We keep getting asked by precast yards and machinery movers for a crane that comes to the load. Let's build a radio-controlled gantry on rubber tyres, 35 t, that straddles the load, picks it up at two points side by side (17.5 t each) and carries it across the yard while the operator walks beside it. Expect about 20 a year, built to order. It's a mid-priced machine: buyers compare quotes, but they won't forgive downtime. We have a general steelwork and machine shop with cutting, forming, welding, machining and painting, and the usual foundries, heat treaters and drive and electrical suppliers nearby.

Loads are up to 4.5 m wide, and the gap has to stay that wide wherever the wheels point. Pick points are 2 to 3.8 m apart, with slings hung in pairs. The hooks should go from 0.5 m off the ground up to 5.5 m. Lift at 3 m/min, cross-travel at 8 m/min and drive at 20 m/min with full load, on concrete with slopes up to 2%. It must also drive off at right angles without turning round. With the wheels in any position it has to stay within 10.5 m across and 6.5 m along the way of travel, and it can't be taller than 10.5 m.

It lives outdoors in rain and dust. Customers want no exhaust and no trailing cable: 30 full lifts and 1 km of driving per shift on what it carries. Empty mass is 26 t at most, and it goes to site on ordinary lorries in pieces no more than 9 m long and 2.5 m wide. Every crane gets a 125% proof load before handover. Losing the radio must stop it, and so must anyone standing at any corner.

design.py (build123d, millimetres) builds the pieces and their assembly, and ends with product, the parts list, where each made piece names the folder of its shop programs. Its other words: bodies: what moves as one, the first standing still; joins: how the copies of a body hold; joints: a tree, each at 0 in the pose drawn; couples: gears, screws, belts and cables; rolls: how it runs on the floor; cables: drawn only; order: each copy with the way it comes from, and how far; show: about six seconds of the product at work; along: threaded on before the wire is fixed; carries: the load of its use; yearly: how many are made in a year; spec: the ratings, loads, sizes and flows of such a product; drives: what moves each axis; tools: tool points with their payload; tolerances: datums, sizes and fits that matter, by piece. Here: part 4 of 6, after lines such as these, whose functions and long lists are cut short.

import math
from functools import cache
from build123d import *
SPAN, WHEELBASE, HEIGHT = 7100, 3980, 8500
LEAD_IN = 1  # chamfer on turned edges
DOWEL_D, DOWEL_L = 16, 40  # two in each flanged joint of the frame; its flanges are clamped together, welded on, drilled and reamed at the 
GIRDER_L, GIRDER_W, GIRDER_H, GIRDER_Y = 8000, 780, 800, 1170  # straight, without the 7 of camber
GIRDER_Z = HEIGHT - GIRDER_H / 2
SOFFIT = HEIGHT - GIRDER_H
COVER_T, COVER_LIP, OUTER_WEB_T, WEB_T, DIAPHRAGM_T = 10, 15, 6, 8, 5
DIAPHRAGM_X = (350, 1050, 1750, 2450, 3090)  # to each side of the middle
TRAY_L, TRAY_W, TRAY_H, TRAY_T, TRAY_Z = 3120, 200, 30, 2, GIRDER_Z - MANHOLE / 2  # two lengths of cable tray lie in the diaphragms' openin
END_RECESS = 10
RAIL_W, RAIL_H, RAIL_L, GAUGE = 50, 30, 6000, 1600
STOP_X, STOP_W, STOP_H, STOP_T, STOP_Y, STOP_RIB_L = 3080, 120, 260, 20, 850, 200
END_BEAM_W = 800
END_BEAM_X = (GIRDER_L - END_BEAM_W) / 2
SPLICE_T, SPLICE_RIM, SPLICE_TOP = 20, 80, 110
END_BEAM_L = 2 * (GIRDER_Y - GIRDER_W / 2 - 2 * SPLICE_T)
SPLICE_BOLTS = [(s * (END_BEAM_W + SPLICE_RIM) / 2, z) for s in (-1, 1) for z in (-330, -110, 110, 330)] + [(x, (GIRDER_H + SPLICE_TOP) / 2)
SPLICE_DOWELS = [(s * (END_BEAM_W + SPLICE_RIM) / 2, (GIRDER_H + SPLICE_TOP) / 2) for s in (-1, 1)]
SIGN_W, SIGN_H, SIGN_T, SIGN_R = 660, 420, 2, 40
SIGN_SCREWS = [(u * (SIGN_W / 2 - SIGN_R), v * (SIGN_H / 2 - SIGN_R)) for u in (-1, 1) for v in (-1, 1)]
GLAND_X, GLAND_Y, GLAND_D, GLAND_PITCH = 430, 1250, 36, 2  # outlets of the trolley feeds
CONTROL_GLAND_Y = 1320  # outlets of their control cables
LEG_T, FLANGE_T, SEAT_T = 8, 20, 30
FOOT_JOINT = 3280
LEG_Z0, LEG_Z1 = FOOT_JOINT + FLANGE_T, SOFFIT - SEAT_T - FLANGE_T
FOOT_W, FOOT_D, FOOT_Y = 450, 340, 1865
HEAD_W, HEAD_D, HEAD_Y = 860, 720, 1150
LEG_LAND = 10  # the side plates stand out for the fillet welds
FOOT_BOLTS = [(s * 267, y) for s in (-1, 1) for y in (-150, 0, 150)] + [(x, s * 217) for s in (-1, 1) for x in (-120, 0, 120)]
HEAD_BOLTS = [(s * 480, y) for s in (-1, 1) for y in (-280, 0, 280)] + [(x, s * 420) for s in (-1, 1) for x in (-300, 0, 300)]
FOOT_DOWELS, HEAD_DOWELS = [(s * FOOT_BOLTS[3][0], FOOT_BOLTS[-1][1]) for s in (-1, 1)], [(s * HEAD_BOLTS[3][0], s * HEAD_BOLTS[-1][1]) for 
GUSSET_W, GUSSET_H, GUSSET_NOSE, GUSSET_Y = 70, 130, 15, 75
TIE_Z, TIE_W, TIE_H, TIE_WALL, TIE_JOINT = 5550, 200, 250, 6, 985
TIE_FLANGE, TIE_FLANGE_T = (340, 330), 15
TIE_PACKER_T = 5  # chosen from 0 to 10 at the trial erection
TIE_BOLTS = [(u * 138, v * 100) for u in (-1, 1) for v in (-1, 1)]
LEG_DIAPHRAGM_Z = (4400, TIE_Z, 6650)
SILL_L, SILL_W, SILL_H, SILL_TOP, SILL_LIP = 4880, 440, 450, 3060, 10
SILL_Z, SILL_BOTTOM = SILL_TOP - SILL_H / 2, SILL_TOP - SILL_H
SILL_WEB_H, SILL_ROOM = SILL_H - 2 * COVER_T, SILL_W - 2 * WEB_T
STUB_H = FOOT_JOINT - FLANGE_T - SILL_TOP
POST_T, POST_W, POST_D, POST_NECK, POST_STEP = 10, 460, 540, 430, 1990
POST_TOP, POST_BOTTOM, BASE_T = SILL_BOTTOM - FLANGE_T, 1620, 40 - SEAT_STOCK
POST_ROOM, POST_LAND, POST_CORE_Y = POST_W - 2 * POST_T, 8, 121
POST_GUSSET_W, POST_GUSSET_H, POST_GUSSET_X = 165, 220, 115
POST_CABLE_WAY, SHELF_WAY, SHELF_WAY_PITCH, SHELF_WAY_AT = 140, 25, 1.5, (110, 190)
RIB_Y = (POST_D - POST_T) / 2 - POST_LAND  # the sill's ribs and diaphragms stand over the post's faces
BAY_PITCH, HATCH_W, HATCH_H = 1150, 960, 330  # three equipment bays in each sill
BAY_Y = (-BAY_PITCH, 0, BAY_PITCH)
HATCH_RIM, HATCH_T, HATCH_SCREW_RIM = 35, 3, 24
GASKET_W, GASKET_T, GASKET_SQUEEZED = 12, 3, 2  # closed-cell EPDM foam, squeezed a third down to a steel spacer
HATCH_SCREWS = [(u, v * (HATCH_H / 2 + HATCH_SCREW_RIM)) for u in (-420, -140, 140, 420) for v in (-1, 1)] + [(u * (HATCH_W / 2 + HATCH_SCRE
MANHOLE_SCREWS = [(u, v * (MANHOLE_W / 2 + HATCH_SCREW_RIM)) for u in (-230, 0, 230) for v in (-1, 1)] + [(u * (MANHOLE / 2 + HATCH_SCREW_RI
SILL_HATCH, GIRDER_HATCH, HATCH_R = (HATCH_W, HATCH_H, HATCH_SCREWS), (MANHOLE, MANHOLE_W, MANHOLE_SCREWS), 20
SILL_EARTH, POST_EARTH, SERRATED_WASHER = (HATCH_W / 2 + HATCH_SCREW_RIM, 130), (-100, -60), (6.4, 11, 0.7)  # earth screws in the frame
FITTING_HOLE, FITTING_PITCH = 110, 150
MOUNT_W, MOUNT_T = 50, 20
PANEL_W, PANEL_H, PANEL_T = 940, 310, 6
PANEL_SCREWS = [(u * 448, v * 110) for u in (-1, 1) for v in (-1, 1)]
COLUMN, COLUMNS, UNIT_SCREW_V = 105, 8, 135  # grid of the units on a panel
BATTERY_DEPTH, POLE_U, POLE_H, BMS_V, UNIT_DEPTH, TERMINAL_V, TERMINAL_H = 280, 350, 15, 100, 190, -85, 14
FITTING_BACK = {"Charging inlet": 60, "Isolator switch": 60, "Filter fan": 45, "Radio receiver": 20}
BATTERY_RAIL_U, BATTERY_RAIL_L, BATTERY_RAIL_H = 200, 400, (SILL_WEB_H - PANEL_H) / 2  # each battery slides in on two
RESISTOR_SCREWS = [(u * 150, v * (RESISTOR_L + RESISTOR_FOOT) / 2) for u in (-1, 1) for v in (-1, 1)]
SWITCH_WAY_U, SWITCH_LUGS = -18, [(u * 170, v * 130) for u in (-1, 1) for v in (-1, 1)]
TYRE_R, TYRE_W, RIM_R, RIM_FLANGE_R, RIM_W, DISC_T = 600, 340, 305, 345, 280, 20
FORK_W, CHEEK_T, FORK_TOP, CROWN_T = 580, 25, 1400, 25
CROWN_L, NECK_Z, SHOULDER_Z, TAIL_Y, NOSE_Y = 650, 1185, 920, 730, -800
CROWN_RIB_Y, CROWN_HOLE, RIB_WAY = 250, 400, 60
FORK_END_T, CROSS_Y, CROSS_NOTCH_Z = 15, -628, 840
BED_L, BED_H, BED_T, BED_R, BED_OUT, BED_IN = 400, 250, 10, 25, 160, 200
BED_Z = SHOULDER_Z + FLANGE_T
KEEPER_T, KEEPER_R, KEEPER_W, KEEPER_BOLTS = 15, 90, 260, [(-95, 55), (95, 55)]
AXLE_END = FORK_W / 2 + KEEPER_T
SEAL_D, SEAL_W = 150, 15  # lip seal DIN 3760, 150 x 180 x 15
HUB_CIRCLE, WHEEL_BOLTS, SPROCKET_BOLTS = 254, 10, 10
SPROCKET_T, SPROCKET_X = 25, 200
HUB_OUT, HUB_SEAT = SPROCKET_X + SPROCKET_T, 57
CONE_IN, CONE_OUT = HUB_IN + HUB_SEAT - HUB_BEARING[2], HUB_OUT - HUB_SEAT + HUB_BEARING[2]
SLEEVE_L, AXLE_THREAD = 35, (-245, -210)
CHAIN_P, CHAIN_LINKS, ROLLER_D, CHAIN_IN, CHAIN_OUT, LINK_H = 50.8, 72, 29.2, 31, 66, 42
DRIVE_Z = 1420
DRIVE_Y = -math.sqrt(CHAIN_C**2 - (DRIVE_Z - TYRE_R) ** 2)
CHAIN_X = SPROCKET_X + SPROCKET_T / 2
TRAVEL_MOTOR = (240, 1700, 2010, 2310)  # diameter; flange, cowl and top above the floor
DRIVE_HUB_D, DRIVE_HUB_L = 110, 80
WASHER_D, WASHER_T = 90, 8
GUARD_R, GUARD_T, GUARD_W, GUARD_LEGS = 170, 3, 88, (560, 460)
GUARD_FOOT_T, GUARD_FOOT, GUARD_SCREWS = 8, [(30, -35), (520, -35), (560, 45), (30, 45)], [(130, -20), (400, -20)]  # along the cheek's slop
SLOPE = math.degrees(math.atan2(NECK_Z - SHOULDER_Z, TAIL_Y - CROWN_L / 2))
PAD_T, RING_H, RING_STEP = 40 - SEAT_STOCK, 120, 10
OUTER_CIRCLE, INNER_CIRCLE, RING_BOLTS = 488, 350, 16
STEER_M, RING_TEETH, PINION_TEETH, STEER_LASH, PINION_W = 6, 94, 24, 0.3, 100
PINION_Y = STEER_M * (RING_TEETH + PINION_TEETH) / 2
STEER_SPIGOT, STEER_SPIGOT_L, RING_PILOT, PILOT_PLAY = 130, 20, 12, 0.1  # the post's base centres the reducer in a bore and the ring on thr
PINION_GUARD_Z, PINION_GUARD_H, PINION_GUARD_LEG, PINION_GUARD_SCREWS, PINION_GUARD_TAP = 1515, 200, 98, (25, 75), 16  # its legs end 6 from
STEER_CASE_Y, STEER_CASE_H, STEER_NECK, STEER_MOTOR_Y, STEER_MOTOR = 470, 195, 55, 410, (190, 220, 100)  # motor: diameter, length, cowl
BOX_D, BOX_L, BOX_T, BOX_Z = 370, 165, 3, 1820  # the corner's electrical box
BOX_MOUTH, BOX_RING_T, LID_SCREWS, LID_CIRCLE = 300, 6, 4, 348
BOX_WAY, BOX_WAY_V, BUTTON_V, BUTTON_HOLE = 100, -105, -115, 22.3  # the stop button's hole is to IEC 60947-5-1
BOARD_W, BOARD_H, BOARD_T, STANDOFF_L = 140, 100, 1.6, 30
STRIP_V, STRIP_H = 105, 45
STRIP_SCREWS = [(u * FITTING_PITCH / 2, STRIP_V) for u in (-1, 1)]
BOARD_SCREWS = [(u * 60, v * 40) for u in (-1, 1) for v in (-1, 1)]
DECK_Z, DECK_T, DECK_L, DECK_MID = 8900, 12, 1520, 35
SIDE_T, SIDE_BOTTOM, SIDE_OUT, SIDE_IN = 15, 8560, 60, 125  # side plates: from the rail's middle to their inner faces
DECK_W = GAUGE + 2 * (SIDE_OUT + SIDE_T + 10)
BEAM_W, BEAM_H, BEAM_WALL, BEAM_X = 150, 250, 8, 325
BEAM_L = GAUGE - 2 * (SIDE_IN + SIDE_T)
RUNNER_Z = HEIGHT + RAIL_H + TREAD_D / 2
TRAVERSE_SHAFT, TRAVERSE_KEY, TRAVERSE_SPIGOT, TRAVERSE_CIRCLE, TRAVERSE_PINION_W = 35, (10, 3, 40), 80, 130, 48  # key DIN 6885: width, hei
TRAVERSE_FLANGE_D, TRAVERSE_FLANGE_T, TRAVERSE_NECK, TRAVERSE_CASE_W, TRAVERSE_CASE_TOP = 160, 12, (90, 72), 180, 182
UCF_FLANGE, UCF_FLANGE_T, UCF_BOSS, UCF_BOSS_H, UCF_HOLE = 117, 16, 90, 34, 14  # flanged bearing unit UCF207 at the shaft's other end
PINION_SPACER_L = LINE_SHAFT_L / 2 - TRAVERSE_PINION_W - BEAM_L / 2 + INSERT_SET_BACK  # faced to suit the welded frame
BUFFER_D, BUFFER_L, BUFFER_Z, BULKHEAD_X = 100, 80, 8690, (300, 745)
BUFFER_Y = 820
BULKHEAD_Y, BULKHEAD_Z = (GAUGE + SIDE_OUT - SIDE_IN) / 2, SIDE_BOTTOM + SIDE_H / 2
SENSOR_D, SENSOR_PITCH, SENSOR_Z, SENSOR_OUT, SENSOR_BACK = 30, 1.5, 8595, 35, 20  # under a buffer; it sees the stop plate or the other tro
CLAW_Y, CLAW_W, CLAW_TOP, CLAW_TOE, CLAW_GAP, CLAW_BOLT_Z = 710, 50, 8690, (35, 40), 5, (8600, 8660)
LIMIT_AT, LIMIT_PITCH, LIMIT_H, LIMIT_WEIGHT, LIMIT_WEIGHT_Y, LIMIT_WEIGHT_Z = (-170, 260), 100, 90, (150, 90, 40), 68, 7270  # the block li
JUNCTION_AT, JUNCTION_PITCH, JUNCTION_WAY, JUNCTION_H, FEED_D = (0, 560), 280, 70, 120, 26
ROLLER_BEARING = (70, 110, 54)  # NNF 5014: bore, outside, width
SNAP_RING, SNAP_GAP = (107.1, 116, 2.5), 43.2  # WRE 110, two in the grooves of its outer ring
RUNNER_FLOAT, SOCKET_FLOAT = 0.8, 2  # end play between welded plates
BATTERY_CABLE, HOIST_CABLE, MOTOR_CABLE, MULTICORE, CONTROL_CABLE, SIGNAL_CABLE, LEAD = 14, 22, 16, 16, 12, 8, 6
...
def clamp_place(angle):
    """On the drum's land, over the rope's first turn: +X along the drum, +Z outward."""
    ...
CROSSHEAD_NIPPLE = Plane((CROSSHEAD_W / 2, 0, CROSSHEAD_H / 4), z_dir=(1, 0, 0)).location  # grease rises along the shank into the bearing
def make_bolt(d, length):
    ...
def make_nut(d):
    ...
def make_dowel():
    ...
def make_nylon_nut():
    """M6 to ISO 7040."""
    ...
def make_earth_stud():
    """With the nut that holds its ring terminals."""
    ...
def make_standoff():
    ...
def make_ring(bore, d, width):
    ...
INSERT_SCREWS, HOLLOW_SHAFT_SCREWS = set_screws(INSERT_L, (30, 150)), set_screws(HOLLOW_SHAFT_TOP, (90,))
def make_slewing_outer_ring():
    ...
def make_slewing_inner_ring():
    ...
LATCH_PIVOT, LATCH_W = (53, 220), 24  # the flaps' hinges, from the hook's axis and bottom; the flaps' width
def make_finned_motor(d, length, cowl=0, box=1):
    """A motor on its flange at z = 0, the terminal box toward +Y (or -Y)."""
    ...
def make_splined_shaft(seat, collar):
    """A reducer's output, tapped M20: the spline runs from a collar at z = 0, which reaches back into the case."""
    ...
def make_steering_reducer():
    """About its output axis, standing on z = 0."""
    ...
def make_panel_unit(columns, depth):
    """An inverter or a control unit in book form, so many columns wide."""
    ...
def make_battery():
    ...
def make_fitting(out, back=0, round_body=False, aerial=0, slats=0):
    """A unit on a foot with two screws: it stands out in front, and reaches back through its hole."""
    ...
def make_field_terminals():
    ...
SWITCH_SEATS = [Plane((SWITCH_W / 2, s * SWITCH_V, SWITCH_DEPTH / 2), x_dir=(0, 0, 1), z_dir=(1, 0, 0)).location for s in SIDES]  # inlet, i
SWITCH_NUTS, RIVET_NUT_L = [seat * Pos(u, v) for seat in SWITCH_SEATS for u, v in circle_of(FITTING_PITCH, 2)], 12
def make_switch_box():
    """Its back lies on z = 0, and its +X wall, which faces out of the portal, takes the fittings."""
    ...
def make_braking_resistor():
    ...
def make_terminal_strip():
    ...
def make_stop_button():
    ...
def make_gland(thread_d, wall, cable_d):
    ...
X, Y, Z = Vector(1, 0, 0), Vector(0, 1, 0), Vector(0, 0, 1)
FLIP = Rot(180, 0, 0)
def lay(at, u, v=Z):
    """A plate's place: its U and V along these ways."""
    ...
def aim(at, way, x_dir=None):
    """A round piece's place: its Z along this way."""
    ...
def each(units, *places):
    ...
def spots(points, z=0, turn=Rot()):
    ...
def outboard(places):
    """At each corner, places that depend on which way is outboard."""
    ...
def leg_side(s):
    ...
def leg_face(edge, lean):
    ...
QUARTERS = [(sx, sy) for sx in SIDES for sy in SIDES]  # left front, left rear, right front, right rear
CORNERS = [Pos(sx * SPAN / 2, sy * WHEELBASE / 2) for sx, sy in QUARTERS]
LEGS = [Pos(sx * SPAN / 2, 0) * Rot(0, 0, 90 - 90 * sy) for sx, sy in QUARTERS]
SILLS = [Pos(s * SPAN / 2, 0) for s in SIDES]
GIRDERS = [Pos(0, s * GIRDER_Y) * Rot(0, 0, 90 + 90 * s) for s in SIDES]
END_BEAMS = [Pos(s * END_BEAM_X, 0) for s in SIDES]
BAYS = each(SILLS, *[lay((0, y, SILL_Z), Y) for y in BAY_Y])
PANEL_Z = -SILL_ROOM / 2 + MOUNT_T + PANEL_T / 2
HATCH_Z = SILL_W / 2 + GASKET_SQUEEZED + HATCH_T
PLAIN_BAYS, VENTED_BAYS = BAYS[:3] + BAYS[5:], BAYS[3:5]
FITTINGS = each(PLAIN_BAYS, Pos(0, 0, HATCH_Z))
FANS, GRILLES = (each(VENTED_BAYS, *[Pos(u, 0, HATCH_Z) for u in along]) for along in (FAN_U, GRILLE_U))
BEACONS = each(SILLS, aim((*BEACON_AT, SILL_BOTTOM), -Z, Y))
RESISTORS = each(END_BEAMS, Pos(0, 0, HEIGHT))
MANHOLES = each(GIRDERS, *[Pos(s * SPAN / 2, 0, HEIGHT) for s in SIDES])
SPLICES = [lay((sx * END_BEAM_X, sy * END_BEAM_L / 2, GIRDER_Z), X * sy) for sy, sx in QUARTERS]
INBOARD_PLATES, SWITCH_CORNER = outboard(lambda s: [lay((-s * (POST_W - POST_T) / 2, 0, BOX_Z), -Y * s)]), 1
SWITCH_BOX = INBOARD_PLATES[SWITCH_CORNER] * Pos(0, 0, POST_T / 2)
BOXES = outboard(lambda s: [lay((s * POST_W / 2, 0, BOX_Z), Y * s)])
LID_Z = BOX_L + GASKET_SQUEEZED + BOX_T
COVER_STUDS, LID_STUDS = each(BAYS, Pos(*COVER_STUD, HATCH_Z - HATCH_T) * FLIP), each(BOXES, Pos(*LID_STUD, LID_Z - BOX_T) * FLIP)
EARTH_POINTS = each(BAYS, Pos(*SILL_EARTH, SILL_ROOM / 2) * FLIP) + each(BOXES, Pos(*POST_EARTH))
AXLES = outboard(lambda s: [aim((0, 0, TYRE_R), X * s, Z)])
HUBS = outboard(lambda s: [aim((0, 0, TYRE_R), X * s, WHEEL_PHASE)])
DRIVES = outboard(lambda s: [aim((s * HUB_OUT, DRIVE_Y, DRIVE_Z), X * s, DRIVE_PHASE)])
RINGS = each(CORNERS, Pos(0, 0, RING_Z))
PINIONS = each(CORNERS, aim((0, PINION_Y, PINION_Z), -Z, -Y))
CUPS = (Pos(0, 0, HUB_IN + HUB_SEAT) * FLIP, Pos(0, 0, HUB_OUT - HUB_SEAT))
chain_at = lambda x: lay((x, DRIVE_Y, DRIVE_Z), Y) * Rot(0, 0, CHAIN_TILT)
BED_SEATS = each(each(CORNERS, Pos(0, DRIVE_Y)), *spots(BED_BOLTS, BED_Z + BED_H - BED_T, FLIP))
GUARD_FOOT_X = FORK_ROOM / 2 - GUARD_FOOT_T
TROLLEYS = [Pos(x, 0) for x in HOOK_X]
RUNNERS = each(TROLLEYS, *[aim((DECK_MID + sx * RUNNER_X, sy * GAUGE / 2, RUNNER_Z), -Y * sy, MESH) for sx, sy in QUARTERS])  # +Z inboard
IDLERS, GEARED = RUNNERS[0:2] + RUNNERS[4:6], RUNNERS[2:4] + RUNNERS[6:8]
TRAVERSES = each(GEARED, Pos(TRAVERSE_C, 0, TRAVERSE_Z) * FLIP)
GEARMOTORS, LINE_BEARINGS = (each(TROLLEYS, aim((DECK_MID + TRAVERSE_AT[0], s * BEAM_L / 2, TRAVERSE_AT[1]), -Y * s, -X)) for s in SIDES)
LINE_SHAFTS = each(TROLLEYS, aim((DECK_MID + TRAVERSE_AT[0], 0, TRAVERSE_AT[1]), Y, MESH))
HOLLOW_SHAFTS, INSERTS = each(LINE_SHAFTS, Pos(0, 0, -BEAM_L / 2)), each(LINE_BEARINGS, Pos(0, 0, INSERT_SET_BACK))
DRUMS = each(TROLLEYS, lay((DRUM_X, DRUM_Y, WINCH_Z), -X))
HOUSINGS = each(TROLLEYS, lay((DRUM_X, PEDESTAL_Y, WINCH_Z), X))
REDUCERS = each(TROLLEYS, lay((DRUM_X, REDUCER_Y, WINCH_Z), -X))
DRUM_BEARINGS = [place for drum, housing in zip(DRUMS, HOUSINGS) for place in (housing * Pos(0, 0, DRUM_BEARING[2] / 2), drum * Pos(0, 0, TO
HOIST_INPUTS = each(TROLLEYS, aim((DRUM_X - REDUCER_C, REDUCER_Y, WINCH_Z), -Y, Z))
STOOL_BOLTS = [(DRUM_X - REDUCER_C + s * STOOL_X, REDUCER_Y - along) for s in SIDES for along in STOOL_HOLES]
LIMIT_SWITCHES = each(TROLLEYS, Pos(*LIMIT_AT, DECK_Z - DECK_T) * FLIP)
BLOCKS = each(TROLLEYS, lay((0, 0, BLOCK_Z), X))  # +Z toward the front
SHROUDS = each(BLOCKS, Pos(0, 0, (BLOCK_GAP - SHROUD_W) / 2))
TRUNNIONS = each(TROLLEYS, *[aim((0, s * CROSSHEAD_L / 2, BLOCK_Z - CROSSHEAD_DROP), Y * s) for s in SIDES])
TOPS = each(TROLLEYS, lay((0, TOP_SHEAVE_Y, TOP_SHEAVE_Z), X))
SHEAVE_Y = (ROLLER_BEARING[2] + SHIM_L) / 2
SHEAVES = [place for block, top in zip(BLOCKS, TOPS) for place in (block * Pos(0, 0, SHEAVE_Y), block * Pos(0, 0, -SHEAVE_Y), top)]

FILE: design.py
LOAD_PINS = each(TROLLEYS, lay((-FALL_X, HANGER_Y[2] + HANGER_T / 2, LOAD_PIN_Z), -X))
SOCKET_Y = (HANGER_Y[1] + HANGER_Y[2]) / 2
RUNNER_SPACERS = SIDE_OUT - ROLLER_BEARING[2] / 2, SIDE_IN - ROLLER_BEARING[2] / 2 - RUNNER_FLOAT
BUFFER_X = BULKHEAD_X[-1] + SIDE_T / 2

# Units on the right sill's panels: (bay, first column, columns)
UNITS = {
    "Travel inverter": [(3, k, 1) for k in range(4)],
    "Steering inverter": [(3, k, 1) for k in range(4, 8)],
    "Hoist inverter": [(4, 0, 2), (4, 2, 2)],
    "Traverse inverter": [(4, 4, 1), (4, 5, 1)],
    "Distribution block": [(4, 6, 2)],
    "Insulation monitor": [(5, 0, 1)],
    "Main contactor": [(5, 1, 1)],
    "Converter": [(5, 2, 1)],
    "Controller": [(5, 3, 1)],
    "Safety relay": [(5, 4, 1)],
    "Brake contactor": [(5, 5, 1)],
    "Field terminals": [(5, 6, 2)],
}
UNIT_COLUMNS = sorted((bay, first + k) for units in UNITS.values() for bay, first, count in units for k in range(count))

PLACES = {
    # girders and end beams
    "Girder bottom cover": each(GIRDERS, Pos(0, 0, SOFFIT + COVER_T / 2)),
    "Front top cover": each(GIRDERS[:1], Pos(0, 0, HEIGHT - COVER_T / 2)),
    "Rear top cover": each(GIRDERS[1:], Pos(0, 0, HEIGHT - COVER_T / 2)),
    "Girder outer web": each(GIRDERS, lay((0, (OUTER_WEB_T - GIRDER_W) / 2, GIRDER_Z), X)),
    "Girder inner web": each(GIRDERS, lay((0, (GIRDER_W - WEB_T) / 2, GIRDER_Z), -X)),
    "Girder diaphragm": each(GIRDERS, *[lay((s * x, (OUTER_WEB_T - WEB_T) / 2, GIRDER_Z), Y) for s in SIDES for x in DIAPHRAGM_X]),
    "Girder end plate": each(GIRDERS, *[lay((s * (GIRDER_L / 2 - END_RECESS), (OUTER_WEB_T - WEB_T) / 2, GIRDER_Z), Y * s) for s in SIDES]),
    "Cable tray": each(GIRDERS, *[lay((s * TRAY_L / 2, 0, TRAY_Z), Y) for s in SIDES]),
    "Rail": each(GIRDERS, Pos(0, GIRDER_Y - GAUGE / 2, HEIGHT + RAIL_H / 2)),
    "Stop plate": each(GIRDERS, *[lay((s * (STOP_X + STOP_T / 2), GIRDER_Y - STOP_Y, HEIGHT + STOP_H / 2), Y) for s in SIDES]),
    "Stop rib": each(GIRDERS, *[lay((s * (STOP_X + STOP_T), GIRDER_Y - STOP_Y, HEIGHT), X * s) for s in SIDES]),
    "Splice pad": each(GIRDERS, *[lay((s * END_BEAM_X, (GIRDER_W + SPLICE_T) / 2, GIRDER_Z), -X) for s in SIDES]),
    "Girder seat": each(GIRDERS, *[Pos(s * SPAN / 2, GIRDER_Y - HEAD_Y, SOFFIT - SEAT_T / 2) for s in SIDES]),
    "Capacity plate": each(GIRDERS, lay((0, -(GIRDER_W + SIGN_T) / 2, GIRDER_Z), X)),
    "Capacity plate screw": each(each(GIRDERS, lay((0, -GIRDER_W / 2 - SIGN_T, GIRDER_Z), X)), *spots(SIGN_SCREWS)),
    "Cable gland": [Pos(s * GLAND_X, GLAND_Y, HEIGHT) for s in SIDES],
    "Control gland": [Pos(s * GLAND_X, CONTROL_GLAND_Y, HEIGHT) for s in SIDES],
    "Manhole gasket": each(MANHOLES, Pos(0, 0, GASKET_T / 2)),
    "Manhole spacer": each(MANHOLES, Pos(0, 0, GASKET_SQUEEZED / 2)),
    "Manhole cover": each(MANHOLES, Pos(0, 0, GASKET_SQUEEZED + HATCH_T / 2)),
    "Manhole screw": each(MANHOLES, *spots(MANHOLE_SCREWS, GASKET_SQUEEZED + HATCH_T)),
    "End beam bottom cover": each(END_BEAMS, Pos(0, 0, SOFFIT + COVER_T / 2)),
    "End beam top cover": each(END_BEAMS, Pos(0, 0, HEIGHT - COVER_T / 2)),
    "End beam web": each(END_BEAMS, *[lay((s * (END_BEAM_W / 2 - END_RECESS), 0, GIRDER_Z), Y * s) for s in SIDES]),
    "Splice flange": each(END_BEAMS, *[lay((0, s * (END_BEAM_L + SPLICE_T) / 2, GIRDER_Z), -X * s) for s in SIDES]),
    "Splice bolt": each(SPLICES, *spots(SPLICE_BOLTS)),
    "Splice dowel": each(SPLICES, *spots(SPLICE_DOWELS, -DOWEL_L)),
    "Braking resistor": RESISTORS,
    "Resistor screw": each(RESISTORS, *spots(RESISTOR_SCREWS, 4)),
    "Beacon": BEACONS,
    "Beacon screw": each(BEACONS, *spots(circle_of(FITTING_PITCH, 2), 4)),
    # legs and ties
    "Leg side plate": each(LEGS, *[leg_side(s) for s in SIDES]),
    "Leg inner plate": each(LEGS, leg_face(1, INNER_LEAN)),
    "Leg outer plate": each(LEGS, leg_face(2, OUTER_LEAN)),
    "Cable duct": each(LEGS, aim((0, (FOOT_Y + HEAD_Y) / 2, (LEG_Z0 + LEG_Z1) / 2), (0, math.sin(DUCT_LEAN), math.cos(DUCT_LEAN)), X)),
    **{f"Leg {level} diaphragm": each(LEGS, Pos(0, sum(diaphragm_span(z)) / 2, z)) for level, z in zip(("lower", "middle", "upper"), LEG_DIAPHRAGM_Z)},
    "Head flange": each(LEGS, Pos(0, HEAD_Y, LEG_Z1 + FLANGE_T / 2)),
    "Foot flange": each(LEGS, Pos(0, FOOT_Y, FOOT_JOINT + FLANGE_T / 2)) + each(LEGS, Pos(0, FOOT_Y, FOOT_JOINT - FLANGE_T / 2) * Rot(0, 180, 0)),
    "Leg gusset": each(LEGS, *[lay((sx * FOOT_W / 2, FOOT_Y + sy * GUSSET_Y, LEG_Z0), X * sx) for sx, sy in QUARTERS]),
    "Head bolt": each(each(LEGS, Pos(0, HEAD_Y, LEG_Z1)), *spots(HEAD_BOLTS, turn=FLIP)),
    "Head dowel": each(each(LEGS, Pos(0, HEAD_Y, LEG_Z1)), *spots(HEAD_DOWELS, DOWEL_L, FLIP)),
    "Foot bolt": each(each(LEGS, Pos(0, FOOT_Y, FOOT_JOINT - FLANGE_T)), *spots(FOOT_BOLTS, turn=FLIP)),
    "Foot nut": each(each(LEGS, Pos(0, FOOT_Y, LEG_Z0)), *spots(FOOT_BOLTS)),
    "Foot dowel": each(each(LEGS, Pos(0, FOOT_Y, LEG_Z0)), *spots(FOOT_DOWELS, -DOWEL_L)),
    "Tie": each(SILLS, lay((0, 0, TIE_Z), X)),
    "Tie stub": each(LEGS, lay((0, TIE_JOINT + TIE_FLANGE_T, TIE_Z), -X)),
    "Tie flange": each(LEGS, lay((0, TIE_JOINT + TIE_FLANGE_T / 2, TIE_Z), X)) + each(LEGS, lay((0, (TIE_L + TIE_FLANGE_T) / 2, TIE_Z), -X)),
    "Tie packer": each(LEGS, lay((0, TIE_JOINT - TIE_PACKER_T / 2, TIE_Z), X)),
    "Tie bolt": each(each(LEGS, lay((0, TIE_L / 2, TIE_Z), X)), *spots(TIE_BOLTS)),
    "Tie nut": each(each(LEGS, lay((0, TIE_JOINT + TIE_FLANGE_T, TIE_Z), -X)), *spots(TIE_BOLTS)),
    # sills and posts
    "Sill bottom cover": each(SILLS, Pos(0, 0, SILL_BOTTOM + COVER_T / 2)),
    "Sill top cover": each(SILLS, Pos(0, 0, SILL_TOP - COVER_T / 2)),
    "Sill web": each(SILLS, lay(((WEB_T - SILL_W) / 2, 0, SILL_Z), -Y)),
    "Sill hatch web": each(SILLS, lay(((SILL_W - WEB_T) / 2, 0, SILL_Z), Y)),
    "Sill diaphragm": each(SILLS, *[lay((0, s * y, SILL_Z), X) for s in SIDES for y in (BAY_PITCH / 2, WHEELBASE / 2 - RIB_Y, WHEELBASE / 2 + RIB_Y)]),
    "Sill end plate": each(SILLS, *[lay((0, s * (SILL_L / 2 - END_RECESS), SILL_Z), -X * s) for s in SIDES]),
    "Sill rib": each(SILLS, *[lay((sx * SILL_W / 2, sy * WHEELBASE / 2 + s * RIB_Y, SILL_BOTTOM), X * sx) for sx, sy in QUARTERS for s in SIDES]),
    "Mounting bar": each(BAYS, *[Pos(u, 0, (MOUNT_T - SILL_ROOM) / 2) for u, _ in PANEL_SCREWS[::2]]),
    "Battery rail": each(SILLS[:1], *[lay((0, y + s * BATTERY_RAIL_U, SILL_BOTTOM + COVER_T), X) for y in BAY_Y for s in SIDES]),
    "Stub side plate": each(LEGS, *[lay((s * (SILL_W - LEG_T) / 2, FOOT_Y, SILL_TOP), Y * s) for s in SIDES]),
    "Stub face plate": each(LEGS, *[lay((0, FOOT_Y + s * (FOOT_D / 2 - LEG_LAND - LEG_T / 2), SILL_TOP + STUB_H / 2), X) for s in SIDES]),
    "Stub gusset": each(LEGS, *[lay((sx * SILL_W / 2, FOOT_Y + sy * GUSSET_Y, SILL_TOP + STUB_H), X * sx, -Z) for sx, sy in QUARTERS]),
    "Post cap": each(CORNERS, Pos(0, 0, POST_TOP + FLANGE_T / 2)),
    "Post inboard plate": [place for k, place in enumerate(INBOARD_PLATES) if k != SWITCH_CORNER],
    "Post switch plate": [INBOARD_PLATES[SWITCH_CORNER]],
    "Post outboard plate": outboard(lambda s: [lay((s * (POST_W - POST_T) / 2, 0, BOX_Z), Y * s)]),
    "Post face plate": each(CORNERS, *[lay((0, s * RIB_Y, (POST_TOP + POST_STEP + POST_T) / 2), X) for s in SIDES]),
    "Post shelf": each(CORNERS, Pos(0, 0, POST_STEP + POST_T / 2)),
    "Post core plate": each(CORNERS, *[lay((0, s * POST_CORE_Y, (POST_STEP + POST_BOTTOM) / 2), X) for s in SIDES]),
    "Post rib": each(CORNERS, *[lay((0, s * (POST_NECK - POST_RIB_W) / 2, (POST_STEP + POST_BOTTOM) / 2), Y) for s in SIDES]),
    "Post gusset": each(CORNERS, *[lay((sx * POST_GUSSET_X, sy * (POST_D / 2 - POST_LAND), POST_TOP), Y * sy, -Z) for sy, sx in QUARTERS]),
    "Post base": each(CORNERS, Pos(0, 0, POST_BOTTOM - BASE_T / 2)),

    "Ring dowel": each(CORNERS, *spots(RING_DOWELS, POST_BOTTOM - BASE_T - RING_PILOT + DOWEL_L, FLIP)),
    "Post gland": each(CORNERS, Pos(*SHELF_WAY_AT, POST_STEP) * FLIP, Pos(0, 0, POST_BOTTOM - BASE_T) * FLIP),
    "Earth stud": COVER_STUDS + LID_STUDS,
    "Earth washer": EARTH_POINTS,
    "Earth screw": each(EARTH_POINTS, Pos(0, 0, SERRATED_WASHER[2])),
    # what the sills hold
    "Battery": each(BAYS[:3], Pos(0, 0, PANEL_Z)),
    "Panel": each(BAYS[3:], Pos(0, 0, PANEL_Z)),
    "Panel bolt": each(BAYS, *spots(PANEL_SCREWS, PANEL_Z + PANEL_T / 2)),
    **{name: [BAYS[bay] * Pos(column(first + (count - 1) / 2), 0, PANEL_Z + PANEL_T / 2) for bay, first, count in units] for name, units in UNITS.items()},
    "Unit screw": [BAYS[bay] * Pos(column(k), s * UNIT_SCREW_V, PANEL_Z + PANEL_T / 2 + 4) for bay, k in UNIT_COLUMNS for s in SIDES],
    "Hatch gasket": each(BAYS, Pos(0, 0, (SILL_W + GASKET_T) / 2)),
    "Hatch spacer": each(BAYS, Pos(0, 0, (SILL_W + GASKET_SQUEEZED) / 2)),
    "Hatch cover": each(PLAIN_BAYS, Pos(0, 0, HATCH_Z - HATCH_T / 2)),
    "Vented hatch cover": each(VENTED_BAYS, Pos(0, 0, HATCH_Z - HATCH_T / 2)),
    "Hatch screw": each(BAYS, *spots(HATCH_SCREWS, HATCH_Z)),
    "Charging inlet": [SWITCH_BOX * SWITCH_SEATS[0]],
    "Vent grille": FITTINGS[:3] + GRILLES,
    "Isolator switch": [SWITCH_BOX * SWITCH_SEATS[1]],
    "Filter fan": FANS,
    "Radio receiver": FITTINGS[3:],
    "Fitting screw": each(FITTINGS + FANS + GRILLES, *spots(circle_of(FITTING_PITCH, 2), 4)),
    "Fitting nut": each(FITTINGS + FANS + GRILLES, *spots(circle_of(FITTING_PITCH, 2), -HATCH_T, FLIP)),
    "Switch box": [SWITCH_BOX],
    "Switch box screw": each([SWITCH_BOX], *spots(SWITCH_LUGS, 4)),
    "Switch fitting screw": each(each([SWITCH_BOX], *SWITCH_NUTS), Pos(0, 0, 4)),
    # corner boxes
    "Box shell": BOXES,
    "Box ring": each(BOXES, Pos(0, 0, BOX_L - BOX_RING_T / 2)),
    "Box gasket": each(BOXES, Pos(0, 0, BOX_L + GASKET_T / 2)),
    "Lid spacer": each(BOXES, Pos(0, 0, BOX_L + GASKET_SQUEEZED / 2)),
    "Box lid": each(BOXES, Pos(0, 0, LID_Z - BOX_T / 2)),
    "Lid rib": each(BOXES, Pos(0, 0, LID_Z + BOX_RING_T / 2)),
    "Lid screw": each(BOXES, *spots(circle_of(LID_CIRCLE, LID_SCREWS), LID_Z)),
    "Stop button": each(BOXES, Pos(0, BUTTON_V, LID_Z)),
    "Stop button nut": each(BOXES, Pos(0, BUTTON_V, LID_Z - BOX_T) * FLIP),
    "Standoff": each(BOXES, *spots(BOARD_SCREWS)),
    "Brake board": each(BOXES, Pos(0, 0, STANDOFF_L)),
    "Board screw": each(BOXES, *spots(BOARD_SCREWS, STANDOFF_L + BOARD_T)),
    "Terminal strip": each(BOXES, Pos(0, STRIP_V)),
    "Strip screw": each(BOXES, *spots(STRIP_SCREWS, 3.5)),
    # steering
    "Steering reducer": each(CORNERS, Pos(0, PINION_Y, POST_BOTTOM)),
    "Steering motor": each(CORNERS, Pos(0, STEER_MOTOR_Y, POST_BOTTOM + STEER_CASE_H + STEER_NECK) * Rot(0, 0, -90)),
    "Steering output shaft": each(PINIONS, Pos(0, 0, -PINION_W)),
    "Steering reducer bolt": each(CORNERS, *spots(STEER_BOLTS, POST_BOTTOM - BASE_T, FLIP)),
    "Steering pinion": each(PINIONS, Pos(0, 0, -PINION_W)),
    "Pinion guard": each(CORNERS, lay((0, PINION_Y, PINION_GUARD_Z), -Y, X)),
    "Pinion guard floor": each(CORNERS, lay((0, PINION_Y, PINION_GUARD_Z - (PINION_GUARD_H - GUARD_T) / 2), -Y, X)),
    "Pinion guard screw": each(each(CORNERS, Pos(0, 0, POST_BOTTOM - BASE_T / 2)), *each(PINION_GUARD_SEATS, Pos(0, 0, GUARD_T))),
    "End washer": each(PINIONS + DRIVES, Pos(0, 0, WASHER_T / 2)),
    "End bolt": each(PINIONS + DRIVES, Pos(0, 0, WASHER_T)),
    "Slewing outer ring": RINGS,
    "Slewing inner ring": RINGS,
    "Outer ring bolt": each(RINGS, *spots(circle_of(OUTER_CIRCLE, RING_BOLTS, 180 / RING_BOLTS), RING_H)),
    "Inner ring bolt": each(RINGS, *spots(circle_of(INNER_CIRCLE, RING_BOLTS, 180 / RING_BOLTS), RING_STEP, FLIP)),
    # forks
    "Fork cheek": outboard(lambda s: [lay((-s * (FORK_W - CHEEK_T) / 2, 0, 0), Y)]),
    "Chain side cheek": outboard(lambda s: [lay((s * (FORK_W - CHEEK_T) / 2, 0, 0), Y)]),
    "Fork crown": each(CORNERS, Pos(0, 0, FORK_TOP - CROWN_T / 2)),
    "Ring pad": each(CORNERS, Pos(0, 0, FORK_TOP + PAD_T / 2)),
    "Crown rib": each(CORNERS, lay((0, -CROWN_RIB_Y, (FORK_TOP - CROWN_T + NECK_Z) / 2), X)),
    "Rear crown rib": each(CORNERS, lay((0, CROWN_RIB_Y, (FORK_TOP - CROWN_T + NECK_Z) / 2), X)),
    "Fork end plate": each(CORNERS, *[lay((0, y, (SHOULDER_Z + TYRE_R) / 2), X) for y in (NOSE_Y + FORK_END_T, TAIL_Y - FORK_END_T)]),
    "Fork cross plate": each(CORNERS, lay((0, CROSS_Y, 0), X)),
    "Nose plate": outboard(lambda s: [lay((0, DRIVE_Y, SHOULDER_Z + FLANGE_T / 2), X * s, Y)]),
    "Nose gusset": each(CORNERS, lay((0, NOSE_Y + FORK_END_T / 2, SHOULDER_Z), -Y, -Z)),
    "Motor bed": outboard(lambda s: [aim((0, DRIVE_Y, BED_Z + BED_H), Z, X * s)]),
    "Bed web": each(CORNERS, lay((0, DRIVE_Y, BED_Z), Y)),
    "Axle keeper": each(CORNERS, *[lay((s * (AXLE_END - KEEPER_T / 2), 0, TYRE_R), Y * s) for s in SIDES]),
    "Keeper bolt": each(each(CORNERS, *[lay((s * AXLE_END, 0, TYRE_R), Y * s) for s in SIDES]), *spots(KEEPER_BOLTS)),
    # travel drives
    "Travel reducer": each(CORNERS, Pos(0, DRIVE_Y, DRIVE_Z)),
    "Travel motor": each(CORNERS, Pos(0, DRIVE_Y, TRAVEL_MOTOR[1])),
    "Travel motor cowl": each(CORNERS, Pos(0, DRIVE_Y, TRAVEL_MOTOR[2])),
    "Travel output shaft": each(DRIVES, Pos(0, 0, -DRIVE_HUB_L)),
    "Travel reducer washer": BED_SEATS,
    "Travel reducer bolt": each(BED_SEATS, Pos(0, 0, WASHER_20[2])),
    "Drive sprocket": each(DRIVES, FLIP),
    "Chain": outboard(lambda s: [chain_at(s * (SPROCKET_X + CHAIN_IN / 2 - 0.02))]),
    "Chain guard": outboard(lambda s: [chain_at(s * (GUARD_FOOT_X - GUARD_W / 2))]),
    "Sprocket cover": outboard(lambda s: [chain_at(s * (GUARD_FOOT_X - GUARD_T / 2))]),
    "Guard foot": outboard(lambda s: [lay((s * (GUARD_FOOT_X + GUARD_FOOT_T / 2), -TAIL_Y, SHOULDER_Z), Y) * Rot(0, 0, SLOPE)]),
    "Guard screw": outboard(lambda s: [aim((s * FORK_W / 2, on_slope(*at).X, on_slope(*at).Y), X * s) for at in GUARD_SCREWS]),
    # wheels
    "Axle": AXLES,
    "Seal sleeve": each(AXLES, Pos(0, 0, CONE_IN) * FLIP),
    "Axle nut": each(AXLES, Pos(0, 0, CONE_IN - SLEEVE_L) * FLIP),
    "Hub": HUBS,
    "Hub bearing cup": each(HUBS, *CUPS),
    "Hub bearing cone": each(HUBS, *CUPS),
    "Hub seal": each(HUBS, *[cup * Pos(0, 0, HUB_SEAT - SEAL_W - LEAD_IN) for cup in CUPS]),
    "Grease nipple": each(HUBS, HUB_NIPPLE) + each(TROLLEYS, Pos(0, 0, BLOCK_Z - CROSSHEAD_DROP) * CROSSHEAD_NIPPLE),
    "Rim": HUBS,
    "Tyre": HUBS,
    "Wheel bolt": each(HUBS, *spots(circle_of(HUB_CIRCLE, WHEEL_BOLTS), -DISC_T / 2, FLIP)),
    "Wheel sprocket": each(HUBS, Pos(0, 0, CHAIN_X)),
    "Sprocket bolt": each(HUBS, *spots(circle_of(HUB_CIRCLE, SPROCKET_BOLTS), HUB_OUT)),
    # trolleys
    "Deck": each(TROLLEYS, Pos(0, 0, DECK_Z - DECK_T / 2)),
    "Tow arm": each(TROLLEYS, Pos(0, (DECK_W + TOW_L) / 2, DECK_Z - DECK_T / 2)),
    "Trolley outer plate": each(TROLLEYS, *[lay((DECK_MID, s * (GAUGE / 2 + SIDE_OUT + SIDE_T / 2), RUNNER_Z), X) for s in SIDES]),
    "Trolley inner plate": each(TROLLEYS, *[lay((DECK_MID, s * (BEAM_L + SIDE_T) / 2, RUNNER_Z), X) for s in SIDES]),
    "Bulkhead": each(TROLLEYS, *[lay((DECK_MID - s * BULKHEAD_X[1], s * BULKHEAD_Y, BULKHEAD_Z), Y * s) for s in SIDES]),
    "Sensor bulkhead": each(TROLLEYS, *[lay((DECK_MID + s * BULKHEAD_X[1], s * BULKHEAD_Y, BULKHEAD_Z), Y * s) for s in SIDES]),
    "Inner bulkhead": each(TROLLEYS, *[lay((DECK_MID + sx * BULKHEAD_X[0], sy * BULKHEAD_Y, BULKHEAD_Z), Y * sy) for sy, sx in QUARTERS]),
    "Cross beam": each(TROLLEYS, *[lay((DECK_MID + s * BEAM_X, 0, DECK_Z - DECK_T - BEAM_H / 2), X) for s in SIDES]),
    "Hanger": each(TROLLEYS, *[lay((0, y, TOP_SHEAVE_Z), X) for y in HANGER_Y]),
    "Pedestal": each(HOUSINGS, Pos(0, 0, PEDESTAL_T / 2)),
    "Pedestal rib": each(TROLLEYS, lay((DRUM_X, PEDESTAL_Y - PEDESTAL_T, DECK_Z), -Y)),
    "Motor stool": each(HOIST_INPUTS, *[Pos(-SHAFT_H - STOOL_H / 2, s * STOOL_X - STOOL_W / 2) for s in SIDES]),
    "Buffer": each(TROLLEYS, *[aim((DECK_MID + sx * BUFFER_X, sy * BUFFER_Y, BUFFER_Z), X * sx) for sx, sy in QUARTERS]),
    "Trolley claw": each(TROLLEYS, *[lay((DECK_MID + sx * (BUFFER_X + SIDE_T / 2), sy * CLAW_Y, HEIGHT), Y * sy) for sx, sy in QUARTERS]),
    "Claw bolt": each(TROLLEYS, *[aim((DECK_MID + sx * (BUFFER_X + SIDE_T), sy * CLAW_Y, z), X * sx) for sx, sy in QUARTERS for z in CLAW_BOLT_Z]),
    "Distance sensor": each(TROLLEYS, *[aim((DECK_MID + s * BUFFER_X, s * BUFFER_Y, SENSOR_Z), X * s) for s in SIDES]),
    "Trolley wheel": IDLERS,
    "Geared trolley wheel": GEARED,
    "Roller bearing outer ring": RUNNERS + SHEAVES,
    "Roller bearing inner ring": RUNNERS + SHEAVES,
    "Circlip": each(RUNNERS, Pos(0, 0, -ROLLER_BEARING[2] / 2) * FLIP),
    "Short spacer": each(RUNNERS, Pos(0, 0, -ROLLER_BEARING[2] / 2) * FLIP),
    "Long spacer": each(RUNNERS, Pos(0, 0, ROLLER_BEARING[2] / 2)),
    "Wheel pin": each(RUNNERS, Pos(0, 0, -SIDE_OUT - SIDE_T) * FLIP),
    "Wheel pin nut": each(RUNNERS, Pos(0, 0, SIDE_IN + SIDE_T)),
    "Traverse gearmotor": GEARMOTORS,
    "Traverse output shaft": HOLLOW_SHAFTS,
    "Traverse gearmotor bolt": each(GEARMOTORS, *spots(circle_of(TRAVERSE_CIRCLE, 4, 45), TRAVERSE_FLANGE_T)),
    "Line shaft": LINE_SHAFTS,
    "Line shaft key": each(LINE_SHAFTS, DRIVE_KEY_SEAT.location),
    "Line shaft set screw": [place for shaft, insert in zip(HOLLOW_SHAFTS, INSERTS) for place in each([shaft], *HOLLOW_SHAFT_SCREWS) + each([insert], *INSERT_SCREWS)],
    "Line bearing housing": LINE_BEARINGS,
    "Line bearing inner ring": INSERTS,
    "Line bearing bolt": each(LINE_BEARINGS, *spots(circle_of(TRAVERSE_CIRCLE, 4, 45), UCF_FLANGE_T)),
    "Pinion spacer": each(TRAVERSES, Pos(0, 0, -TRAVERSE_PINION_W - PINION_SPACER_L)),
    "Pinion key": each(LINE_SHAFTS, *[seat.location for seat in KEY_SEATS]),
    "Traverse pinion": each(TRAVERSES, Pos(0, 0, -TRAVERSE_PINION_W)),
    "Pinion washer": each(TRAVERSES, Pos(0, 0, WASHER_T / 2)),
    "Pinion bolt": each(TRAVERSES, Pos(0, 0, WASHER_T)),
    "Junction box": each(TROLLEYS, Pos(*JUNCTION_AT, DECK_Z)),
    "Junction box screw": each(each(TROLLEYS, Pos(*JUNCTION_AT)), *spots(circle_of(JUNCTION_PITCH, 2), DECK_Z + 4)),
    "Hoist limit switch": LIMIT_SWITCHES,
    "Limit switch screw": each(LIMIT_SWITCHES, *spots(circle_of(LIMIT_PITCH, 2, 90), 4)),
    "Limit weight": each(TROLLEYS, Pos(-FALL_X, LIMIT_WEIGHT_Y, LIMIT_WEIGHT_Z)),
    # winches
    "Drum barrel": DRUMS,
    "Drum flange": each(DRUMS, Pos(0, 0, -FLANGE_T / 2) * FLIP),
    "Drum drive flange": each(DRUMS, Pos(0, 0, DRUM_L + DRIVE_FLANGE_T / 2)),
    "Drum stub": each(DRUMS, Pos(0, 0, -FLANGE_T)),
    "Drum hub": each(DRUMS, Pos(0, 0, DRUM_HUB_Z)),
    "Drum coupling": each(DRUMS, Pos(0, 0, DRUM_HUB_Z + DRUM_HUB_T)),
    "Coupling bolt": each(DRUMS, *spots(circle_of(COUPLING_CIRCLE, COUPLING_BOLTS), DRUM_HUB_Z + DRUM_HUB_T + COUPLING_L)),
    "Rope coil": DRUMS,
    "Rope clamp": each(DRUMS, *[clamp_place(a) for a in CLAMP_ANGLES]),
    "Clamp bolt": each(DRUMS, *[clamp_place(a) * Pos(0, 0, CLAMP_H) for a in CLAMP_ANGLES]),
    "Drum bearing outer ring": DRUM_BEARINGS,
    "Drum bearing inner ring": DRUM_BEARINGS,
    "Bearing housing": HOUSINGS,
    "Housing bolt": each(HOUSINGS, *spots(circle_of(HOUSING_CIRCLE, 4, 45), PEDESTAL_T + HOUSING_T)),
    "Reducer packing": each(TROLLEYS, Pos(0, 0, DECK_Z + PACKING_T / 2)),
    "Hoist reducer": REDUCERS,
    "Hoist motor": each(HOIST_INPUTS, Pos(0, 0, BRAKE_ROOM)),
    "Hoist brake": HOIST_INPUTS,
    "Stool bolt": each(TROLLEYS, *spots(STOOL_BOLTS, DECK_Z + STOOL_H + STOOL_FOOT_T)),
    "Stool nut": each(TROLLEYS, *spots(STOOL_BOLTS, DECK_Z + STOOL_H - STOOL_T, FLIP)),
    "Hoist output shaft": each(DRUMS, Pos(0, 0, TOOTHED_END_Z)),
    "Hoist reducer bolt": each(TROLLEYS, *spots(REDUCER_BOLTS, DECK_Z + PACKING_T + REDUCER_FOOT_T)),
    "Hoist reducer nut": each(TROLLEYS, *spots(REDUCER_BOLTS, DECK_Z - DECK_T, FLIP)),
    "Sheave": SHEAVES,
    "Snap ring": each(SHEAVES, Pos(0, 0, SNAP_GAP / 2), FLIP * Pos(0, 0, SNAP_GAP / 2)),
    "Sheave spacer": [place for block, top in zip(BLOCKS, TOPS) for place in [block * Pos(0, 0, k * 2 * SHEAVE_Y - SHIM_L / 2) for k in (1, 0, -1)] + [top * Pos(0, 0, s * SHEAVE_Y - SHIM_L / 2) for s in (1, -1)]],
    "Sheave shim": each(TOPS, *[turn * Pos(0, 0, ROLLER_BEARING[2] / 2 + SHIM_L) for turn in (Rot(), FLIP)]),
    "Top sheave pin": each(TOPS, Pos(0, 0, TOP_GRIP / 2)),
    "Top sheave nut": each(TOPS, Pos(0, 0, -TOP_GRIP / 2) * FLIP),
    "Wedge socket": each(TROLLEYS, lay((-FALL_X, SOCKET_Y, LOAD_PIN_Z), X)),
    "Load pin": LOAD_PINS,
    "Load pin screw": each(LOAD_PINS, Pos(0, LOAD_PIN_TAB, 6)),
    # hook blocks
    "Block cheek": each(BLOCKS, *[Pos(0, 0, s * (BLOCK_GAP + BLOCK_T) / 2) for s in (1, -1)]),
    "Rope hood": each(SHROUDS, Rot(0, 0, 90 - SHROUD_ARC / 2)),
    "Rope shroud": each(SHROUDS, Rot(0, 0, -SHROUD_ARC), Rot(0, 0, 180)),
    "Block pin": each(BLOCKS, Pos(0, 0, BLOCK_GRIP / 2)),
    "Block pin nut": each(BLOCKS, Pos(0, 0, -BLOCK_GRIP / 2) * FLIP),
    "Crosshead": each(TROLLEYS, Pos(0, 0, BLOCK_Z - CROSSHEAD_DROP)),
    "Trunnion washer": each(TRUNNIONS, Pos(0, 0, WASHER_T / 2)),
    "Trunnion bolt": each(TRUNNIONS, Pos(0, 0, WASHER_T)),
    "Thrust bearing housing washer": each(TROLLEYS, Pos(0, 0, THRUST_Z)),
    "Thrust bearing shaft washer": each(TROLLEYS, Pos(0, 0, THRUST_Z + THRUST_WASHER)),
    "Hook": each(TROLLEYS, Pos(0, 0, HOOK_BOTTOM)),
    "Hook latch": each(TROLLEYS, Pos(0, 0, HOOK_BOTTOM)),
    "Latch flap": each(TROLLEYS, *[lay((s * LATCH_PIVOT[0], 0, HOOK_BOTTOM + LATCH_PIVOT[1]), X * s) for s in SIDES]),
    "Hook nut": each(TROLLEYS, Pos(0, 0, HOOK_NUT_Z)),
    "Hook nut pin": each(TROLLEYS, aim((0, 0, HOOK_NUT_Z + HOOK_PIN_Z), X)),
}


def copies(name, shape):
    return [place * shape for place in PLACES[name]]


if __name__ == "__main__":
    assembly = Compound(children=[
        *copies("Girder bottom cover", make_girder_bottom_cover()),  # Girder bottom cover
        *copies("Front top cover", make_front_top_cover()),  # Front top cover
        *copies("Rear top cover", make_rear_top_cover()),  # Rear top cover
        *copies("Girder outer web", make_girder_outer_web()),  # Girder outer web
        *copies("Girder inner web", make_girder_inner_web()),  # Girder inner web
        *copies("Girder diaphragm", make_girder_diaphragm()),  # Girder diaphragm
        *copies("Girder end plate", make_girder_end_plate()),  # Girder end plate
        *copies("Cable tray", make_cable_tray()),  # Cable tray
        *copies("Rail", make_rail()),  # Rail
        *copies("Stop plate", make_stop_plate()),  # Stop plate
        *copies("Stop rib", make_stop_rib()),  # Stop rib
        *copies("Splice pad", make_splice_pad()),  # Splice pad
        *copies("Girder seat", make_girder_seat()),  # Girder seat
        *copies("Capacity plate", make_capacity_plate()),  # Capacity plate
        *copies("Capacity plate screw", make_bolt(6, 10)),  # Capacity plate screw
        *copies("Cable gland", make_gland(GLAND_D, COVER_T, FEED_D)),  # Cable gland
        *copies("Control gland", make_gland(SHELF_WAY, COVER_T, MULTICORE)),  # Control gland
        *copies("Manhole gasket", make_hatch_gasket(GIRDER_HATCH)),  # Manhole gasket
        *copies("Manhole spacer", make_hatch_spacer(GIRDER_HATCH)),  # Manhole spacer
        *copies("Manhole cover", make_manhole_cover()),  # Manhole cover
        *copies("Manhole screw", make_bolt(8, 16)),  # Manhole screw
        *copies("End beam bottom cover", make_end_beam_bottom_cover()),  # End beam bottom cover
        *copies("End beam top cover", make_end_beam_top_cover()),  # End beam top cover
        *copies("End beam web", make_end_beam_web()),  # End beam web
        *copies("Splice flange", make_splice_flange()),  # Splice flange
        *copies("Splice bolt", make_bolt(20, 45)),  # Splice bolt
        *copies("Splice dowel", make_dowel()),  # Splice dowel
        *copies("Braking resistor", make_braking_resistor()),  # Braking resistor
        *copies("Resistor screw", make_bolt(8, 16)),  # Resistor screw
        *copies("Beacon", make_fitting(140, round_body=True)),  # Beacon
        *copies("Beacon screw", make_bolt(6, 12)),  # Beacon screw
        *copies("Leg side plate", make_leg_side_plate()),  # Leg side plate
        *copies("Leg inner plate", make_leg_inner_plate()),  # Leg inner plate
        *copies("Leg outer plate", make_leg_outer_plate()),  # Leg outer plate
        *copies("Cable duct", make_cable_duct()),  # Cable duct
        *copies("Leg lower diaphragm", make_leg_diaphragm(0)),  # Leg lower diaphragm
        *copies("Leg middle diaphragm", make_leg_diaphragm(1)),  # Leg middle diaphragm
        *copies("Leg upper diaphragm", make_leg_diaphragm(2)),  # Leg upper diaphragm
        *copies("Head flange", make_head_flange()),  # Head flange
        *copies("Foot flange", make_foot_flange()),  # Foot flange
        *copies("Leg gusset", make_leg_gusset()),  # Leg gusset
        *copies("Head bolt", make_bolt(24, 45)),  # Head bolt
        *copies("Head dowel", make_dowel()),  # Head dowel
        *copies("Foot bolt", make_bolt(24, 70)),  # Foot bolt
        *copies("Foot nut", make_nut(24)),  # Foot nut
        *copies("Foot dowel", make_dowel()),  # Foot dowel
        *copies("Tie", make_tie()),  # Tie
        *copies("Tie stub", make_tie_stub()),  # Tie stub
        *copies("Tie flange", make_tie_flange()),  # Tie flange
        *copies("Tie packer", make_tie_packer()),  # Tie packer
        *copies("Tie bolt", make_bolt(20, 60)),  # Tie bolt
        *copies("Tie nut", make_nut(20)),  # Tie nut
        *copies("Sill bottom cover", make_sill_bottom_cover()),  # Sill bottom cover
        *copies("Sill top cover", make_sill_top_cover()),  # Sill top cover
        *copies("Sill web", make_sill_web()),  # Sill web
        *copies("Sill hatch web", make_sill_hatch_web()),  # Sill hatch web
        *copies("Sill diaphragm", make_sill_diaphragm()),  # Sill diaphragm
        *copies("Sill end plate", make_sill_end_plate()),  # Sill end plate
        *copies("Sill rib", make_sill_rib()),  # Sill rib
        *copies("Mounting bar", make_mounting_bar()),  # Mounting bar
        *copies("Battery rail", make_battery_rail()),  # Battery rail
        *copies("Stub side plate", make_stub_side_plate()),  # Stub side plate
        *copies("Stub face plate", make_stub_face_plate()),  # Stub face plate
        *copies("Stub gusset", make_stub_gusset()),  # Stub gusset
        *copies("Post cap", make_post_cap()),  # Post cap
        *copies("Post inboard plate", make_post_inboard_plate()),  # Post inboard plate
        *copies("Post switch plate", make_post_switch_plate()),  # Post switch plate
        *copies("Post outboard plate", make_post_outboard_plate()),  # Post outboard plate
        *copies("Post face plate", make_post_face_plate()),  # Post face plate
        *copies("Post shelf", make_post_shelf()),  # Post shelf
        *copies("Post core plate", make_post_core_plate()),  # Post core plate
        *copies("Post rib", make_post_rib()),  # Post rib
        *copies("Post gusset", make_post_gusset()),  # Post gusset
        *copies("Post base", make_post_base()),  # Post base
        *copies("Ring dowel", make_dowel()),  # Ring dowel
        *copies("Post gland", make_gland(SHELF_WAY, POST_T, MOTOR_CABLE)),  # Post gland
        *copies("Earth stud", make_earth_stud()),  # Earth stud
        *copies("Earth washer", make_ring(*SERRATED_WASHER)),  # Earth washer
        *copies("Earth screw", make_bolt(6, 8)),  # Earth screw
        *copies("Battery", make_battery()),  # Battery
        *copies("Panel", make_panel()),  # Panel
        *copies("Panel bolt", make_bolt(12, 20)),  # Panel bolt
        *copies("Travel inverter", make_panel_unit(1, UNIT_DEPTH)),  # Travel inverter
        *copies("Steering inverter", make_panel_unit(1, UNIT_DEPTH)),  # Steering inverter
        *copies("Hoist inverter", make_panel_unit(2, UNIT_DEPTH)),  # Hoist inverter
        *copies("Traverse inverter", make_panel_unit(1, UNIT_DEPTH)),  # Traverse inverter
        *copies("Distribution block", make_panel_unit(2, UNIT_DEPTH)),  # Distribution block
        *copies("Controller", make_panel_unit(1, UNIT_DEPTH)),  # Controller
        *copies("Safety relay", make_panel_unit(1, UNIT_DEPTH)),  # Safety relay
        *copies("Converter", make_panel_unit(1, UNIT_DEPTH)),  # Converter
        *copies("Insulation monitor", make_panel_unit(1, UNIT_DEPTH)),  # Insulation monitor
        *copies("Main contactor", make_panel_unit(1, UNIT_DEPTH)),  # Main contactor
        *copies("Brake contactor", make_panel_unit(1, UNIT_DEPTH)),  # Brake contactor
        *copies("Field terminals", make_field_terminals()),  # Field terminals
        *copies("Unit screw", make_bolt(6, 10)),  # Unit screw

        *copies("Hatch gasket", make_hatch_gasket()),  # Hatch gasket
        *copies("Hatch spacer", make_hatch_spacer()),  # Hatch spacer
        *copies("Hatch cover", make_hatch_cover()),  # Hatch cover
        *copies("Vented hatch cover", make_vented_hatch_cover()),  # Vented hatch cover
        *copies("Hatch screw", make_bolt(8, 16)),  # Hatch screw
        *copies("Charging inlet", make_fitting(45, FITTING_BACK["Charging inlet"], round_body=True)),  # Charging inlet
        *copies("Vent grille", make_fitting(25, slats=5)),  # Vent grille
        *copies("Isolator switch", make_fitting(55, FITTING_BACK["Isolator switch"], round_body=True)),  # Isolator switch
        *copies("Filter fan", make_fitting(25, FITTING_BACK["Filter fan"], slats=5)),  # Filter fan
        *copies("Radio receiver", make_fitting(60, FITTING_BACK["Radio receiver"], aerial=130)),  # Radio receiver
        *copies("Fitting screw", make_bolt(6, 16)),  # Fitting screw
        *copies("Fitting nut", make_nylon_nut()),  # Fitting nut
        *copies("Switch box", make_switch_box()),  # Switch box
        *copies("Switch box screw", make_bolt(8, 16)),  # Switch box screw
        *copies("Switch fitting screw", make_bolt(6, 16)),  # Switch fitting screw
        *copies("Box shell", make_box_shell()),  # Box shell
        *copies("Box ring", make_box_ring()),  # Box ring
        *copies("Box gasket", make_box_gasket()),  # Box gasket
        *copies("Lid spacer", make_lid_spacer()),  # Lid spacer
        *copies("Box lid", make_box_lid()),  # Box lid
        *copies("Lid rib", make_lid_rib()),  # Lid rib
        *copies("Lid screw", make_bolt(6, 12)),  # Lid screw
        *copies("Stop button", make_stop_button()),  # Stop button
        *copies("Stop button nut", make_ring(22, 30, 6)),  # Stop button nut
        *copies("Standoff", make_standoff()),  # Standoff
        *copies("Brake board", make_brake_board()),  # Brake board
        *copies("Board screw", make_bolt(6, 10)),  # Board screw
        *copies("Terminal strip", make_terminal_strip()),  # Terminal strip
        *copies("Strip screw", make_bolt(6, 12)),  # Strip screw
        *copies("Steering reducer", make_steering_reducer()),  # Steering reducer
        *copies("Steering motor", make_finned_motor(*STEER_MOTOR)),  # Steering motor
        *copies("Steering output shaft", make_splined_shaft(PINION_W - 0.5, 175)),  # Steering output shaft
        *copies("Steering reducer bolt", make_bolt(20, 70)),  # Steering reducer bolt
        *copies("Steering pinion", make_steering_pinion()),  # Steering pinion
        *copies("Pinion guard", make_pinion_guard()),  # Pinion guard
        *copies("Pinion guard floor", make_pinion_guard_floor()),  # Pinion guard floor
        *copies("Pinion guard screw", make_bolt(8, 16)),  # Pinion guard screw
        *copies("End washer", make_end_washer()),  # End washer
        *copies("End bolt", make_bolt(20, 45)),  # End bolt
        *copies("Slewing outer ring", make_slewing_outer_ring()),  # Slewing outer ring
        *copies("Slewing inner ring", make_slewing_inner_ring()),  # Slewing inner ring
        *copies("Outer ring bolt", make_bolt(20, 150)),  # Outer ring bolt
        *copies("Inner ring bolt", make_bolt(20, 160)),  # Inner ring bolt
        *copies("Fork cheek", make_fork_cheek()),  # Fork cheek
        *copies("Chain side cheek", make_chain_side_cheek()),  # Chain side cheek
        *copies("Fork crown", make_fork_crown()),  # Fork crown
        *copies("Ring pad", make_ring_pad()),  # Ring pad
        *copies("Crown rib", make_crown_rib()),  # Crown rib
        *copies("Rear crown rib", make_rear_crown_rib()),  # Rear crown rib
        *copies("Fork end plate", make_fork_end_plate()),  # Fork end plate
        *copies("Fork cross plate", make_fork_cross_plate()),  # Fork cross plate
        *copies("Nose plate", make_nose_plate()),  # Nose plate
        *copies("Nose gusset", make_nose_gusset()),  # Nose gusset
